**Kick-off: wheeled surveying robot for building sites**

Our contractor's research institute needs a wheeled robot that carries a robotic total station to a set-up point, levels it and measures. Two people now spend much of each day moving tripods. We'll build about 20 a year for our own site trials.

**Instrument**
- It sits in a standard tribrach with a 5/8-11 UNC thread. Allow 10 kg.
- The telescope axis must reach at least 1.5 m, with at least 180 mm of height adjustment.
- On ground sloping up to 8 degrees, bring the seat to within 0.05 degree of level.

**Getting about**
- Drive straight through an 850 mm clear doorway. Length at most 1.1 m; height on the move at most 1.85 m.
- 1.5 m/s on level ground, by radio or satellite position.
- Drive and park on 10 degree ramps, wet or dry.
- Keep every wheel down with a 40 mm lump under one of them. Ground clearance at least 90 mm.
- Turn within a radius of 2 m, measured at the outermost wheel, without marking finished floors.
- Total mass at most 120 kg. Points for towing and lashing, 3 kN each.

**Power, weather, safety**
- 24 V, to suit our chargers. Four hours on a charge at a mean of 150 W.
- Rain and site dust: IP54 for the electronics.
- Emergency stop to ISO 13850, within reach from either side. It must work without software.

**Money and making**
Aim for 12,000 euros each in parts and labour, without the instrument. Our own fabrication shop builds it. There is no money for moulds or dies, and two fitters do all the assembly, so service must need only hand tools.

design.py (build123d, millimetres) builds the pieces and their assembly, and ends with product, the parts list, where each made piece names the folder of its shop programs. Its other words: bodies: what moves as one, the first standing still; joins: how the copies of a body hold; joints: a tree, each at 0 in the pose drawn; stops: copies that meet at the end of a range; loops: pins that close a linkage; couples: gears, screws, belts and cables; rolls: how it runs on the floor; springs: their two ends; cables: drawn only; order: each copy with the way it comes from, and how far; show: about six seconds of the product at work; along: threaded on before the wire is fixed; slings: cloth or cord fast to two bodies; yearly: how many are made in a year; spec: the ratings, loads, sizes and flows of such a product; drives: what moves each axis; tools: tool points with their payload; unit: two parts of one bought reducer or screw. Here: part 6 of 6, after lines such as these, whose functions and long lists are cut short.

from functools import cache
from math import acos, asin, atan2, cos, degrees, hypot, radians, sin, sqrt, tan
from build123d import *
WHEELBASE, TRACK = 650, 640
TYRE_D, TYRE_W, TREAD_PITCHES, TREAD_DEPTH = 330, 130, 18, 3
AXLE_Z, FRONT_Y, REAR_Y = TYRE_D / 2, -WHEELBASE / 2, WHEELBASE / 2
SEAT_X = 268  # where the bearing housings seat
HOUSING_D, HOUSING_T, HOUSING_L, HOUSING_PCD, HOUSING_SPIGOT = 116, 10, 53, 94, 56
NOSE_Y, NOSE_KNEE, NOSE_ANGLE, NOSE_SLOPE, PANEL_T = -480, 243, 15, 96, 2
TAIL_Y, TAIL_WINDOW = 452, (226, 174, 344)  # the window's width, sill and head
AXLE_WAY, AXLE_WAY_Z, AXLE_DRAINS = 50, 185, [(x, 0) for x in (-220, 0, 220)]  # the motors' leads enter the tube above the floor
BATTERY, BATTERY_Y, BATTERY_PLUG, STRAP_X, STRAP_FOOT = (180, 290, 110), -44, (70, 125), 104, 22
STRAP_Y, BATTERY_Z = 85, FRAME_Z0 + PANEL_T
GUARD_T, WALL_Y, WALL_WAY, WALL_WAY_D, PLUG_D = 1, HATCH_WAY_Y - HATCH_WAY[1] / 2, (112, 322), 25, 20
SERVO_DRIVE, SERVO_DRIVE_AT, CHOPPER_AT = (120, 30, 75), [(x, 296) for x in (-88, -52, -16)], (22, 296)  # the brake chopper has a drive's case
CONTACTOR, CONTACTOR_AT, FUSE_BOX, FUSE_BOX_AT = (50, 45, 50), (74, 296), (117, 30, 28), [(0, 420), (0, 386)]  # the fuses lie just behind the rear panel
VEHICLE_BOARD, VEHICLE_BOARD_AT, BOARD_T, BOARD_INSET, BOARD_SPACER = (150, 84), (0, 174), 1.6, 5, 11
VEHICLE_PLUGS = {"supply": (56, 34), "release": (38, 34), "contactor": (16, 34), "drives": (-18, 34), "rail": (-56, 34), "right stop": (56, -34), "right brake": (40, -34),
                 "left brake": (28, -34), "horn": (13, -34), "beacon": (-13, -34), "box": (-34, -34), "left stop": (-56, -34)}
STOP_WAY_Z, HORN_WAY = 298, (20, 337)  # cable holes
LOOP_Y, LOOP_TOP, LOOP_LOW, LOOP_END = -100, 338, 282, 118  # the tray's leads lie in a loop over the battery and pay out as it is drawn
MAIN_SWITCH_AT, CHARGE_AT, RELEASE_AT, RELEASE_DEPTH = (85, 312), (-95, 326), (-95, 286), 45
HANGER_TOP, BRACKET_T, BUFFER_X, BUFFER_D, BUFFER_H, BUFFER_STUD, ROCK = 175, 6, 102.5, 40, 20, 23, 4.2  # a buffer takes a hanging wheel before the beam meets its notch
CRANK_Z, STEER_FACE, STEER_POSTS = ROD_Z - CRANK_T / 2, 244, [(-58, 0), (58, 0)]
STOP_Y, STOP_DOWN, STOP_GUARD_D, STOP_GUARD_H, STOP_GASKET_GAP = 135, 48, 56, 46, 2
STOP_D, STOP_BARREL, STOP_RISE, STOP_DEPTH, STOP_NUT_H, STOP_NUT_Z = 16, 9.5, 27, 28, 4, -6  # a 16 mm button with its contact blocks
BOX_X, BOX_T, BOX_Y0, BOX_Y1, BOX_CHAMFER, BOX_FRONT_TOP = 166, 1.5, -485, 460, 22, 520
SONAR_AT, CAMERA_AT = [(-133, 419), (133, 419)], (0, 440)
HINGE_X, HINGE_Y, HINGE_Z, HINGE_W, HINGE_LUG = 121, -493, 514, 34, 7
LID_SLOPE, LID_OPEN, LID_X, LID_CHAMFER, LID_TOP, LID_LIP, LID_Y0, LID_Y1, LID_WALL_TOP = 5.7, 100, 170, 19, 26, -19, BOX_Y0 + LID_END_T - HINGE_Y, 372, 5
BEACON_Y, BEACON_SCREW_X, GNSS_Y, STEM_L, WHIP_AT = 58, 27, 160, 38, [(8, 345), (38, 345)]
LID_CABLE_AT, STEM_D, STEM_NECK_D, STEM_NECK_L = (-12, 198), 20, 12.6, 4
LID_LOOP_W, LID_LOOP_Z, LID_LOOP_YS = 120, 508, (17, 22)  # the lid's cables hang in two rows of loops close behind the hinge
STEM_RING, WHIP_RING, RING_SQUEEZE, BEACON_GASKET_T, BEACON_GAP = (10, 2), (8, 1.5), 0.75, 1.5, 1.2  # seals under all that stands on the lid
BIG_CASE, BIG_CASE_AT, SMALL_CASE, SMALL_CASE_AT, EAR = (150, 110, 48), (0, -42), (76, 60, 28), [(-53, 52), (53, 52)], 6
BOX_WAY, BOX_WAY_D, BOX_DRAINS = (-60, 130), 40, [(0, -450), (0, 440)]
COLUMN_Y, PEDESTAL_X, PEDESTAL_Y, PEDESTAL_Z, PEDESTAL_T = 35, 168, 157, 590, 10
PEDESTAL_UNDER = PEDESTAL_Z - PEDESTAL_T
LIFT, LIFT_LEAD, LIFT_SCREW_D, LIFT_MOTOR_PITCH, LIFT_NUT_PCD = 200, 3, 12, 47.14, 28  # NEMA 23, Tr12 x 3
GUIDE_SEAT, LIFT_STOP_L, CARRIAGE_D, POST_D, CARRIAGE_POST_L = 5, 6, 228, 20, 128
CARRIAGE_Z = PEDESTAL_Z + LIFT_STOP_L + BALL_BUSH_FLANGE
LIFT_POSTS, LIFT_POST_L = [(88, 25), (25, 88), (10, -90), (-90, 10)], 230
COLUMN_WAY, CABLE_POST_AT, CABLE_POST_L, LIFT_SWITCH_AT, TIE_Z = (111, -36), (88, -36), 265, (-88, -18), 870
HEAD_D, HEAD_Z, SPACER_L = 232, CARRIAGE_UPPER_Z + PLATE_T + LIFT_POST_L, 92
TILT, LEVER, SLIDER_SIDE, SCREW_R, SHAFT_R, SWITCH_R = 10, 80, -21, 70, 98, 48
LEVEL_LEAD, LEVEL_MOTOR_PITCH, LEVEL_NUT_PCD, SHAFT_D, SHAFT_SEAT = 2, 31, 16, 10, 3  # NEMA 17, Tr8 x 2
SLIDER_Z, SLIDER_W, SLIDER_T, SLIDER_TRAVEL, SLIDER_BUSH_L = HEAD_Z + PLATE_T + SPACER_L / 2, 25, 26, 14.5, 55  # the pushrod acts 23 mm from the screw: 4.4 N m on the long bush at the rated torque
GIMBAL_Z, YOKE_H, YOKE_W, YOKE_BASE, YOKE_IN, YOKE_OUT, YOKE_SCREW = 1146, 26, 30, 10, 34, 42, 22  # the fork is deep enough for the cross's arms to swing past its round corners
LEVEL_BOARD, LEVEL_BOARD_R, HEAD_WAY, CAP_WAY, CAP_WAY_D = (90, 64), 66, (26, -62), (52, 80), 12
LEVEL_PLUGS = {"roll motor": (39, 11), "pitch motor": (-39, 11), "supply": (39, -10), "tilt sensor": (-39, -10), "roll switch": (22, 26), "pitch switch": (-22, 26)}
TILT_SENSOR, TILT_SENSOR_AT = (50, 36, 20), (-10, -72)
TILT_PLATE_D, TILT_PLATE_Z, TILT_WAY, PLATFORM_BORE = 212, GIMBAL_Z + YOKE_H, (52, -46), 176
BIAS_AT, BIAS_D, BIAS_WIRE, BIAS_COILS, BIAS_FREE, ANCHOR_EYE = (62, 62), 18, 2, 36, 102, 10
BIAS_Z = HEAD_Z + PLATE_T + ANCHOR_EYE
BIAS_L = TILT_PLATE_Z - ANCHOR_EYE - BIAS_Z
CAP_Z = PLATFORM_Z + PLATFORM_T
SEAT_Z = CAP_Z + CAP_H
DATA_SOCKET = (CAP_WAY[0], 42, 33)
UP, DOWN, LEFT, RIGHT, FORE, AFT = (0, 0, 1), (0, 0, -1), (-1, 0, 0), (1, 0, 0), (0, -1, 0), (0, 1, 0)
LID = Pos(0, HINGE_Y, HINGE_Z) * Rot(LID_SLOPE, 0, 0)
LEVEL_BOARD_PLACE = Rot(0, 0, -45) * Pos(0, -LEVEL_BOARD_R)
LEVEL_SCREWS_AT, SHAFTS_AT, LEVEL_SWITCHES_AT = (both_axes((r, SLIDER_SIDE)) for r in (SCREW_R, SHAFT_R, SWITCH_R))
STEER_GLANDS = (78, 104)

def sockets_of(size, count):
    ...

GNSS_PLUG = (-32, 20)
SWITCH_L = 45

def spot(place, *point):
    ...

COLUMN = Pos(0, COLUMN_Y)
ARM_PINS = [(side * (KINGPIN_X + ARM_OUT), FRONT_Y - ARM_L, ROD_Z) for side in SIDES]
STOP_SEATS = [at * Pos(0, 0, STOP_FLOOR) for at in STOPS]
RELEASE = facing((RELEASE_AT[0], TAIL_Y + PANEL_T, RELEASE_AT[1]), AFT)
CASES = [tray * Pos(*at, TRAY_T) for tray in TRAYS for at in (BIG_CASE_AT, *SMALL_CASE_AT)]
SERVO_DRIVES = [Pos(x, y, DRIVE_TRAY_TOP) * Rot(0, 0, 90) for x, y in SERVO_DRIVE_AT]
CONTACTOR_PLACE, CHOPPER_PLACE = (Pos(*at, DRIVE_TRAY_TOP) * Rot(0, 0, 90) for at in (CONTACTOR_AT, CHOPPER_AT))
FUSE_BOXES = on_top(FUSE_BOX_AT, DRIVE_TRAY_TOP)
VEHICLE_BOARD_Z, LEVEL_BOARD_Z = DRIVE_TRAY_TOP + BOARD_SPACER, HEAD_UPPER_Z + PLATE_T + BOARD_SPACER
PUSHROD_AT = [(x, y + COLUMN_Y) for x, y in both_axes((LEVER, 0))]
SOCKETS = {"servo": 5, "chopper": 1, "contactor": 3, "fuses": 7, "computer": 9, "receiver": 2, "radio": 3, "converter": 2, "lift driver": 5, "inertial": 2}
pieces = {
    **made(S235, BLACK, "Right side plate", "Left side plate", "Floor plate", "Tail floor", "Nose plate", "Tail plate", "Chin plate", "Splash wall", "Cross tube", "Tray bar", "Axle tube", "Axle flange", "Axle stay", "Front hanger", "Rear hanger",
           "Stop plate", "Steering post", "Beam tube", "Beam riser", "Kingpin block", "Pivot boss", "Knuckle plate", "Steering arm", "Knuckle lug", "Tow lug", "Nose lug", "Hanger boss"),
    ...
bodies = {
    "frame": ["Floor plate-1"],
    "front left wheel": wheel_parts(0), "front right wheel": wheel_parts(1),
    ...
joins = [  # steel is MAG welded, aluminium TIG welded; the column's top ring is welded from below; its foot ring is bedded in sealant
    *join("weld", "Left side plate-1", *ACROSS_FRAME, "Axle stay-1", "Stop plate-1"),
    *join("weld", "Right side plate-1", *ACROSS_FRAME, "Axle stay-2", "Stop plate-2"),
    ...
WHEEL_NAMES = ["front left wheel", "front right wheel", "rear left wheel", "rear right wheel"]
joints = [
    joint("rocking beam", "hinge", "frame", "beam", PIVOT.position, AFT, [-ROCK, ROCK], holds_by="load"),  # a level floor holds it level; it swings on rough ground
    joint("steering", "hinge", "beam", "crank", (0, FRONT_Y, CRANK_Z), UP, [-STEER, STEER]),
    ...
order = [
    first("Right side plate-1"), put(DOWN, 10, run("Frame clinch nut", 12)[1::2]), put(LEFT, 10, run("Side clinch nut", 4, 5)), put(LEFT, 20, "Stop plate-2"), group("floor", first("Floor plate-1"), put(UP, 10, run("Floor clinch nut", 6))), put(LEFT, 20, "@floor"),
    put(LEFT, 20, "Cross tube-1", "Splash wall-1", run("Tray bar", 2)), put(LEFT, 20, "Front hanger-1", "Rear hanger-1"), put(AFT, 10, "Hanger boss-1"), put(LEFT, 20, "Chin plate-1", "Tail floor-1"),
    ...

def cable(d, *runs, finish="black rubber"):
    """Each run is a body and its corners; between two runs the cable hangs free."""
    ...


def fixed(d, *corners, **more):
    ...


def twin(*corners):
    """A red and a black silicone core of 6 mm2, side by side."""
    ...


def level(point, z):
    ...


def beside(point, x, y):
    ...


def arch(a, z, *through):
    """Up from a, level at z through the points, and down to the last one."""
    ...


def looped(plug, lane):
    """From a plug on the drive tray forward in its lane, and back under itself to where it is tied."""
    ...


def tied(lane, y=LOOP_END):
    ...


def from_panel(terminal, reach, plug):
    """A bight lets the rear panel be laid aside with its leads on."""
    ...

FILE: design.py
def sockets(place, size, name):
    return [spot(place, x, y, size[2] + 6) for x, y in sockets_of(size, SOCKETS[name])]


def column(*corners):
    return [(x, y + COLUMN_Y, z) for x, y, z in corners]


def on_lid(*corners):
    return [spot(LID, *p) for p in corners]


def through_wall(x, z, y0, y1):
    return [(WALL_WAY[0] + x, y, WALL_WAY[1] + z) for y in (y0, y1)]


def rising(x, y, z0, z1):
    """From z0 in the chassis through the grommet to z1 in the box."""
    return [(BOX_WAY[0] + x, BOX_WAY[1] + y, z) for z in (z0, z1)]


LEFT_SERVO, RIGHT_SERVO, STEER_SERVO = (sockets(at, SERVO_DRIVE, "servo") for at in SERVO_DRIVES)  # motor, encoder, CAN in and out, supply
RELAY, (CHOPPER,) = sockets(CONTACTOR_PLACE, CONTACTOR, "contactor"), sockets(CHOPPER_PLACE, SERVO_DRIVE, "chopper")  # the contactor's are in, coil with mirror contact, and out
FUSES = dict(zip(("charge", "control", "converter", "battery", "drives", "from switch", "to switch"), sockets(FUSE_BOXES[0], FUSE_BOX, "fuses")))
DRIVE_FUSES = dict(zip(("left", "right", "steering", "mast", "chopper", "rail", "in"), sockets(FUSE_BOXES[1], FUSE_BOX, "fuses")))
COMPUTER, RECEIVER, RADIO, CONVERTER, LIFT_DRIVER, INERTIAL = (
    sockets(at, size, name) for at, size, name in zip(CASES, 2 * (BIG_CASE, SMALL_CASE, SMALL_CASE), ("computer", "receiver", "radio", "converter", "lift driver", "inertial")))
VEHICLE = {name: spot(Pos(*VEHICLE_BOARD_AT, VEHICLE_BOARD_Z), *at, BOARD_T) for name, at in VEHICLE_PLUGS.items()}
LEVEL = {name: spot(COLUMN * LEVEL_BOARD_PLACE, *at, LEVEL_BOARD_Z + BOARD_T) for name, at in LEVEL_PLUGS.items()}
BATTERY_SOCKET, CHARGE_SOCKET = (BATTERY_PLUG[0], BATTERY_Y + BATTERY_PLUG[1], BATTERY_Z + BATTERY[2] + 3), (CHARGE_AT[0], TAIL_Y + PANEL_T - 14, CHARGE_AT[1])
SWITCH_IN, SWITCH_OUT = ((MAIN_SWITCH_AT[0] + x, TAIL_Y + PANEL_T - 32, MAIN_SWITCH_AT[1]) for x in (6, -6))
RELEASE_PLUG = spot(RELEASE, 10, 0, -RELEASE_DEPTH)
MOTOR_BACK, STEER_PLUG_X, STEER_PLUG_Z, CORE_D = SEAT_X - HOUSING_T - 220, 38, STEER_FACE + 58, 5.5
UNDER_LID, COAX_Z, STEPPER_PLUG_Z, SWITCH_TOP = LID_TOP - 18, LID_TOP - 24, HEAD_Z - 34, SLIDER_Z + SLIDER_T / 2 + SLIDER_TRAVEL + 1 + SWITCH_L
RED, ORANGE, VIOLET = "red rubber", "orange rubber", "#6b3fa0 rubber"


def motor_cables(side, servo, brake, lanes):
    """Power, encoder and brake leads: down before the tray, and under it into the axle tube."""
    leads = ((8, servo[0], 8, -9, -14, ORANGE), (4, servo[1], 4, 6, 14, "green rubber"), (4, brake, 13, 9, 14, "black rubber"))
    return [fixed(d, *looped(plug, lane), tied(lane), (lane, LOOP_END, 200), (lane, 180, 200), (side * x, 235, AXLE_WAY_Z + z), (side * x, 278, AXLE_WAY_Z + z), (side * x, REAR_Y + y, AXLE_Z), (side * MOTOR_BACK, REAR_Y + y, AXLE_Z), finish=finish)
            for lane, (d, plug, x, z, y, finish) in zip(lanes, leads)]


def steering_cable(d, plug, lane, way, y, finish):
    """It hangs in a loop between the splash wall and the rocking beam."""
    into, out = through_wall(*way, LOOP_END, WALL_Y - 5 * d - 3)
    socket, low = (STEER_PLUG_X, FRONT_Y + y, STEER_PLUG_Z), STEER_PLUG_Z - 41
    return cable(d, ("frame", *looped(plug, lane), tied(lane), into, out, level(out, low)), ("beam", level(beside(socket, 5 * d, 0), low), beside(socket, 5 * d, 0), socket), finish=finish)


def lid_cable(d, frame, side, row, *lid):
    """It crosses to the lid in a loop that hangs along the hinge and is still slack with the lid wide open."""
    (x, _, z), bend = lid[0], 4 * d
    tie = (x + side * LID_LOOP_W, HINGE_Y + row, LID_LOOP_Z)
    return cable(d, ("frame", *frame, beside(tie, 0, 75), tie, level(tie, LID_LOOP_Z - bend)), ("lid", *on_lid((x, row, z - bend), (x, row, z), *lid)))


def lift_cable(frame, side, *head, **more):
    """Up the fixed post; its loop to the carriage is tied at half travel."""
    (x, y), (u, v), low = CABLE_POST_AT, LIFT_POSTS[2], TIE_Z - LIFT / 2
    off, shift = POST_D / 2 + 2.5, 2.6 * side
    return cable(5, ("frame", *frame, *column((x + off + 6, y + shift, 500), (x + off + 6, y + shift, 620), (x + off, y + shift, 700), (x + off, y + shift, TIE_Z + shift), (x + 4, y - 26, TIE_Z + shift))),
                 ("carriage", *column((u + 38, v - 6, low + shift), (u + off, v + shift, low + shift), (u + off, v + shift, 890), (HEAD_WAY[0] + 4 * side, HEAD_WAY[1], 955)), *head[0]), *head[1:], **more)


def stepper_cable(axis, turn):
    way = [(SCREW_R, SLIDER_SIDE - 26.15, STEPPER_PLUG_Z), (SCREW_R, SLIDER_SIDE - 46, STEPPER_PLUG_Z), (HEAD_WAY[0], HEAD_WAY[1] + 6, STEPPER_PLUG_Z), (HEAD_WAY[0], HEAD_WAY[1] + 6, 1116)]
    plug = LEVEL[f"{axis} motor"]
    return cable(3.5, ("carriage", *column(*[(*p[:2][::turn], p[2]) for p in way]), level(plug, 1116), plug), finish=ORANGE)


# Rails
#   24 V battery: lithium iron phosphate, 30 Ah, 100 A protection circuit; to the 60 A fuse, from it through the main switch and back to the fuse box; charged at 10 A from the rear socket through the 15 A fuse.
#   24 V drives: through the contactor to the drive fuse box; 55 A with every drive at its rating, and their peaks are limited to 100 A in all for two seconds. Each load has its own pair from there:
#     30 A to each wheel's drive, 15 A to the steering's, 7.5 A to the lift driver and the levelling board, and 15 A to the chopper, which takes braking energy above 30.5 V when the battery can't.
#   24 V control: 7.5 A fuse; vehicle board, contactor coil (0.3 A), brakes (0.9 A), horn (1.5 A), beacon (0.1 A).
#   12 V: converter behind the 10 A fuse, 10 A; computer, and from its ports the sensors and the total station (1 A); 5 V USB for camera, receiver and radio.
#   3.3 V: a 1 A regulator on each board.
# Loads and inputs
#   Drive motors: left and right servo drive, orange lead (3 x 2.5 mm2); their encoders: green lead; their spring brakes: a high-side switch of the vehicle board, black lead.
#     The controller ramps the speed at 1.5 m/s2 at most (13 N m a wheel on the level), so that high torque comes only at a kerb, where each servo drive's own limit holds its wheel to 45 N m. It drives no faster than 0.5 m/s on slopes over 5 degrees.
#   Steering motor and its absolute encoder: third servo drive, orange and green cable, with slack for the rocking beam.
#   Lift motor and its encoder: lift driver, one hybrid cable; lift home switch: the driver's input.
#   Levelling motors: the two stepper drivers of the levelling board; their home switches: its inputs; tilt sensor: CAN from that board.
#   Stop buttons: two loops, each through one contact of both buttons. Loop A feeds the contactor's coil, the precharge and one torque-off input of each drive, and closes the brakes' return;
#     loop B feeds the other inputs and the brakes, and closes the return of the coil and the precharge. So either loop alone, without the controller, takes off the torque, drops the contactor and sets the brakes.
#     The computer stays on. The board reads both loops, the mirror contact and the drives' rail, and closes the contactor only once it has charged that rail through 10 ohms.
#   Brake release: while the sprung key is held, it cuts the drives and lifts both brakes from loop B, on the battery or on any 24 V at the charge socket. Letting go, or either stop button, sets them again.
#   Contactor, horn and beacon: low-side switches of the vehicle board.
#   Ultrasonic sensors, camera, satellite receiver, radio and total station (both of its axes): the computer's ports. Antennas: coaxial cables across the lid's hinge.
#   CAN (violet, with the torque-off pair as far as the drives): servo drives, vehicle board, computer, inertial sensor, lift driver, levelling board, tilt sensor.
# Returns meet on the fuse boxes' negative bars; a thin cable holds its own return core. Fixed runs are tied down every 150 mm, but only the ties of the lift's loop are drawn
cables = [
    *twin(*looped(FUSES["battery"], BATTERY_PLUG[0]), level(BATTERY_SOCKET, LOOP_LOW + 2), BATTERY_SOCKET),  # its loop also lets the battery down onto the floor
    fixed(CORE_D, *from_panel(SWITCH_IN, 80, FUSES["to switch"]), finish=RED), fixed(CORE_D, *from_panel(SWITCH_OUT, 70, FUSES["from switch"]), finish=RED),
    fixed(5, *from_panel(CHARGE_SOCKET, 75, FUSES["charge"]), finish=RED),
    fixed(4, RELEASE_PLUG, beside(RELEASE_PLUG, 0, -25), level(beside(RELEASE_PLUG, 0, -25), 320), (-20, 405, 320), (46, 340, 320), level(VEHICLE["release"], 320), VEHICLE["release"], finish="yellow rubber"),
    fixed(CORE_D, *arch(beside(FUSES["drives"], 2, 2), 322, (48, 340), RELAY[0]), finish=RED),
    fixed(CORE_D, *arch(RELAY[2], 305, beside(DRIVE_FUSES["in"], 2, -2)), finish=RED),
    fixed(CORE_D, *arch(beside(FUSES["drives"], -2, -2), 290, beside(DRIVE_FUSES["in"], -2, 2))),
    *[core for name, plug in (("left", LEFT_SERVO[4]), ("right", RIGHT_SERVO[4]), ("steering", STEER_SERVO[4]), ("chopper", CHOPPER)) for core in twin(*arch(DRIVE_FUSES[name], 331, plug))],
    fixed(5, *arch(FUSES["control"], 300, (2, 360), (2, 230), VEHICLE["supply"]), finish=RED),
    fixed(4, *arch(DRIVE_FUSES["rail"], 285, (44, 360), (44, 230), VEHICLE["rail"]), finish=RED),
    fixed(4, *arch(VEHICLE["contactor"], 310, (50, 240), RELAY[1])),
    fixed(4, *arch(VEHICLE["drives"], 328, (-34, 270), STEER_SERVO[2]), finish=VIOLET),
    *[fixed(4, *arch(a[3], 328, b[2]), finish=VIOLET) for a, b in ((STEER_SERVO, RIGHT_SERVO), (RIGHT_SERVO, LEFT_SERVO))],
    *motor_cables(-1, LEFT_SERVO, VEHICLE["left brake"], (-90, -80, 2)), *motor_cables(1, RIGHT_SERVO, VEHICLE["right brake"], (-44, -34, 12)),
    steering_cable(6, STEER_SERVO[0], 32, (-3.5, -2), STEER_GLANDS[0], ORANGE), steering_cable(4, STEER_SERVO[1], 42, (4, -3), STEER_GLANDS[1], "green rubber"),
    fixed(4, *looped(VEHICLE["horn"], 52), tied(52), *through_wall(1, 5, LOOP_END, -385), (HORN_WAY[0], -445, HORN_WAY[1]), (HORN_WAY[0], NOSE_Y - 8, HORN_WAY[1])),
    *[fixed(4, *looped(VEHICLE[name], lane), tied(lane, STOP_Y), spot(at, 0, 0, -STOP_DEPTH - 52), spot(at, 0, 0, -STOP_DEPTH), finish="yellow rubber") for name, lane, at in zip(("left stop", "right stop"), (-100, 100), STOP_SEATS)],

    fixed(6, *looped(FUSES["converter"], -24), tied(-24, 80), *rising(6, 6, LOOP_LOW, 495), level(CONVERTER[0], 495), CONVERTER[0], finish=RED),
    fixed(5, *looped(DRIVE_FUSES["mast"], -14), tied(-14, 90), *rising(-6, 6, LOOP_LOW, 480), level(LIFT_DRIVER[1], 480), LIFT_DRIVER[1], finish=RED),

    fixed(4, *looped(VEHICLE["box"], -54), *rising(6, -6, LOOP_LOW, 495), (-45, -100, 495), level(COMPUTER[2], 495), COMPUTER[2], finish=VIOLET),
    fixed(5, *arch(CONVERTER[1], 505, (45, -100), COMPUTER[5]), finish=RED),
    fixed(4, *arch(COMPUTER[6], 516, (72, -100), INERTIAL[1]), finish=VIOLET),
    fixed(4, *arch(INERTIAL[0], 465, LIFT_DRIVER[4]), finish=VIOLET),
    fixed(6, *column((0, 33.2, PEDESTAL_UNDER - 92)), (0, 330, PEDESTAL_UNDER - 92), level(LIFT_DRIVER[2], PEDESTAL_UNDER - 92), LIFT_DRIVER[2], finish=ORANGE),
    fixed(3, *arch(*column((*LIFT_SWITCH_AT, CARRIAGE_Z - 1.5 - SWITCH_L)), 500, LIFT_DRIVER[0])),
    fixed(4, *arch(COMPUTER[1], 480, RECEIVER[0])), fixed(4, *arch(COMPUTER[7], 480, RADIO[2])),
    *[fixed(4, (x, BOX_Y0 + 26, z), (x, BOX_Y0 + 50, z), (x, BOX_Y0 + 50, 482), level(plug, 482), plug) for (x, z), plug in zip(SONAR_AT, COMPUTER[::8])],
    fixed(4, (CAMERA_AT[0], BOX_Y0 + 22, CAMERA_AT[1]), (CAMERA_AT[0], BOX_Y0 + 44, CAMERA_AT[1]), (CAMERA_AT[0], BOX_Y0 + 44, 482), level(COMPUTER[4], 482), COMPUTER[4]),

    lid_cable(4, [*looped(VEHICLE["beacon"], -66), *rising(-6, -6, LOOP_LOW, LID_LOOP_Z), (-75, -140, LID_LOOP_Z), (-140, -300, LID_LOOP_Z)], -1, LID_LOOP_YS[0],
              (-35, BEACON_Y, UNDER_LID), (0, BEACON_Y, UNDER_LID), (0, BEACON_Y, LID_TOP + BEACON_GAP)),
    lid_cable(3, [RECEIVER[1], level(RECEIVER[1], LID_LOOP_Z)], -1, LID_LOOP_YS[1],
              (*LID_CABLE_AT, COAX_Z), (*LID_CABLE_AT, LID_TOP + 15), (GNSS_PLUG[0], GNSS_Y + GNSS_PLUG[1], LID_TOP + 15), (GNSS_PLUG[0], GNSS_Y + GNSS_PLUG[1], LID_TOP + STEM_L - 8)),
    *[lid_cable(3, [plug, level(plug, LID_LOOP_Z)], 1, row, (*at, COAX_Z), (*at, LID_TOP - 10)) for plug, at, row in zip(RADIO, WHIP_AT, LID_LOOP_YS[::-1])],

    lift_cable([LIFT_DRIVER[3], level(LIFT_DRIVER[3], 515), (60, 150, 515)], 1, [*column((HEAD_WAY[0] + 4, HEAD_WAY[1], 1124)), level(LEVEL["supply"], 1124), LEVEL["supply"]], finish=VIOLET),
    lift_cable([COMPUTER[3], level(COMPUTER[3], 488), (60, -100, 488)], -1, column((HEAD_WAY[0] - 4, HEAD_WAY[1], 1112), (40, -92, 1112)),
               ("platform", *column((92, -46, 1138), (*TILT_WAY, 1138), (*TILT_WAY, CAP_Z + 20), (-60, -46, CAP_Z + 20), (-60, 50, CAP_Z + 20), (*CAP_WAY, CAP_Z + 20),  # its slack lies in the cap
                                    (*CAP_WAY, SEAT_Z + DATA_SOCKET[2]), (*DATA_SOCKET[:2], SEAT_Z + DATA_SOCKET[2])))),
    stepper_cable("roll", 1), stepper_cable("pitch", -1),
    *[cable(3, ("carriage", *arch(spot(COLUMN, *at, SWITCH_TOP), SWITCH_TOP + 11, LEVEL[f"{axis} switch"]))) for axis, at in zip(("roll", "pitch"), LEVEL_SWITCHES_AT)],
    cable(3.5, ("carriage", LEVEL["tilt sensor"], level(LEVEL["tilt sensor"], 1124), (*spot(COLUMN, -96, -44, 1124),)),
          ("platform", *column((TILT_SENSOR_AT[0] - 15, TILT_SENSOR_AT[1] - 8, 1132), (*TILT_SENSOR_AT, 1132), (*TILT_SENSOR_AT, TILT_PLATE_Z - TILT_SENSOR[2] - 6))), finish=VIOLET),
]

product = {
    "name": "Wheeled construction surveying robot",
    "yearly": 20,  # an estimate
    "pieces": pieces, "bodies": bodies, "joins": joins, "joints": joints, "order": order, "cables": cables,
    "loops": [*[{"type": "ball", "between": [f"{side} tie rod", f"{side} knuckle"], "at": list(at), "axis": list(UP)} for side, at in zip(("left", "right"), ARM_PINS)],
              *[{"type": "ball", "between": [f"{axis} pushrod", "platform"], "at": [*at, GIMBAL_Z], "axis": list(way)} for axis, at, way in zip(("roll", "pitch"), PUSHROD_AT, (AFT, RIGHT))]],
    "couples": [{"follows": "lift screw", "drive": "lift", "ratio": -360 / LIFT_LEAD, "between": ["Lift screw-1", "Lift nut-1"], "unit": True},
                *[{"follows": f"{axis} screw", "drive": f"{axis} slider", "ratio": -360 / LEVEL_LEAD, "between": [f"Levelling screw-{n}", f"Levelling nut-{n}"], "unit": True} for n, axis in ((1, "roll"), (2, "pitch"))]],
    "stops": [{"joint": "rocking beam", "at": ROCK, "between": ["Beam tube-1", "Buffer rubber-1"]}, {"joint": "rocking beam", "at": -ROCK, "between": ["Beam tube-1", "Buffer rubber-2"]},
              {"joint": "lid", "at": 0, "between": ["Lid strike-1", "Lid magnet-1"]}, {"joint": "lid", "at": LID_OPEN, "between": ["Hinge moving leaf-1", "Box front-1"]},
              {"joint": "lift", "at": 0, "between": ["Ball bush-1", "Lift stop-1"]}, {"joint": "lift", "at": LIFT, "between": ["Ball bush-3", "Lift stop-3"]}],
    "slings": [["Bellows-1", "frame", "platform"]],
    "springs": [{"copy": "Bias spring-1", "from": ["carriage", spot(COLUMN, *BIAS_AT, BIAS_Z)], "to": ["platform", spot(COLUMN, *BIAS_AT, BIAS_Z + BIAS_L)]}],
    "rolls": {"along": list(FORE), "wheels": [[name, f"Tyre-{k + 1}"] for k, name in enumerate(WHEEL_NAMES)]},
    "drives": [
        *[{"joint": name, "by": [f"Drive motor-{k + 1}", f"Drive shaft-{k + 1}"], "rated": 36, "peak": 72, "speed": 540, "brake": True} for k, name in enumerate(WHEEL_NAMES[2:])],
        {"joint": "steering", "by": ["Steering motor-1", "Steering shaft-1"], "rated": 28, "peak": 56, "speed": 30},
        {"joint": "lift", "by": ["Lift motor-1", "Lift screw-1"], "rated": 500, "peak": 900, "speed": 15},
        *[{"joint": f"head {axis}", "by": [f"Levelling motor-{n}", f"Levelling screw-{n}"], "rated": 15, "peak": 25, "speed": 2} for n, axis in ((1, "roll"), (2, "pitch"))],
        {"joint": "azimuth", "by": ["Station base-1", "Alidade-1"], "rated": 0.5, "peak": 1, "speed": 45},  # the instrument's two torques are estimates
        {"joint": "telescope", "by": ["Alidade-1", "Telescope-1"], "rated": 0.3, "peak": 0.6, "speed": 45}],
    "tools": [{"on": "Cap-1", "at": [0, COLUMN_Y, SEAT_Z], "payload_kg": 10}],
    "show": [{"move": {"roll": 600}, "seconds": 1.4}, {"move": {"steering": 22, "rocking beam": 0}, "seconds": 0.5}, {"move": {"steering": 0, "rocking beam": 0}, "seconds": 0.4}, {"move": {"lift": LIFT}, "seconds": 1.2},
             {"move": {"head roll": 7, "head pitch": -7}, "seconds": 0.6}, {"move": {"head roll": 0, "head pitch": 0}, "seconds": 0.6},
             {"move": {"azimuth": 70, "telescope": -25}, "seconds": 0.8}, {"move": {"azimuth": -50, "telescope": 15}, "seconds": 1}],
    "spec": {"size": [TRACK + TYRE_W, None, SEAT_Z + 393], "grams": 92000,
             "volts": 24, "watts": 150, "run_hours": 4, "use": "vehicle, outdoor"},
}
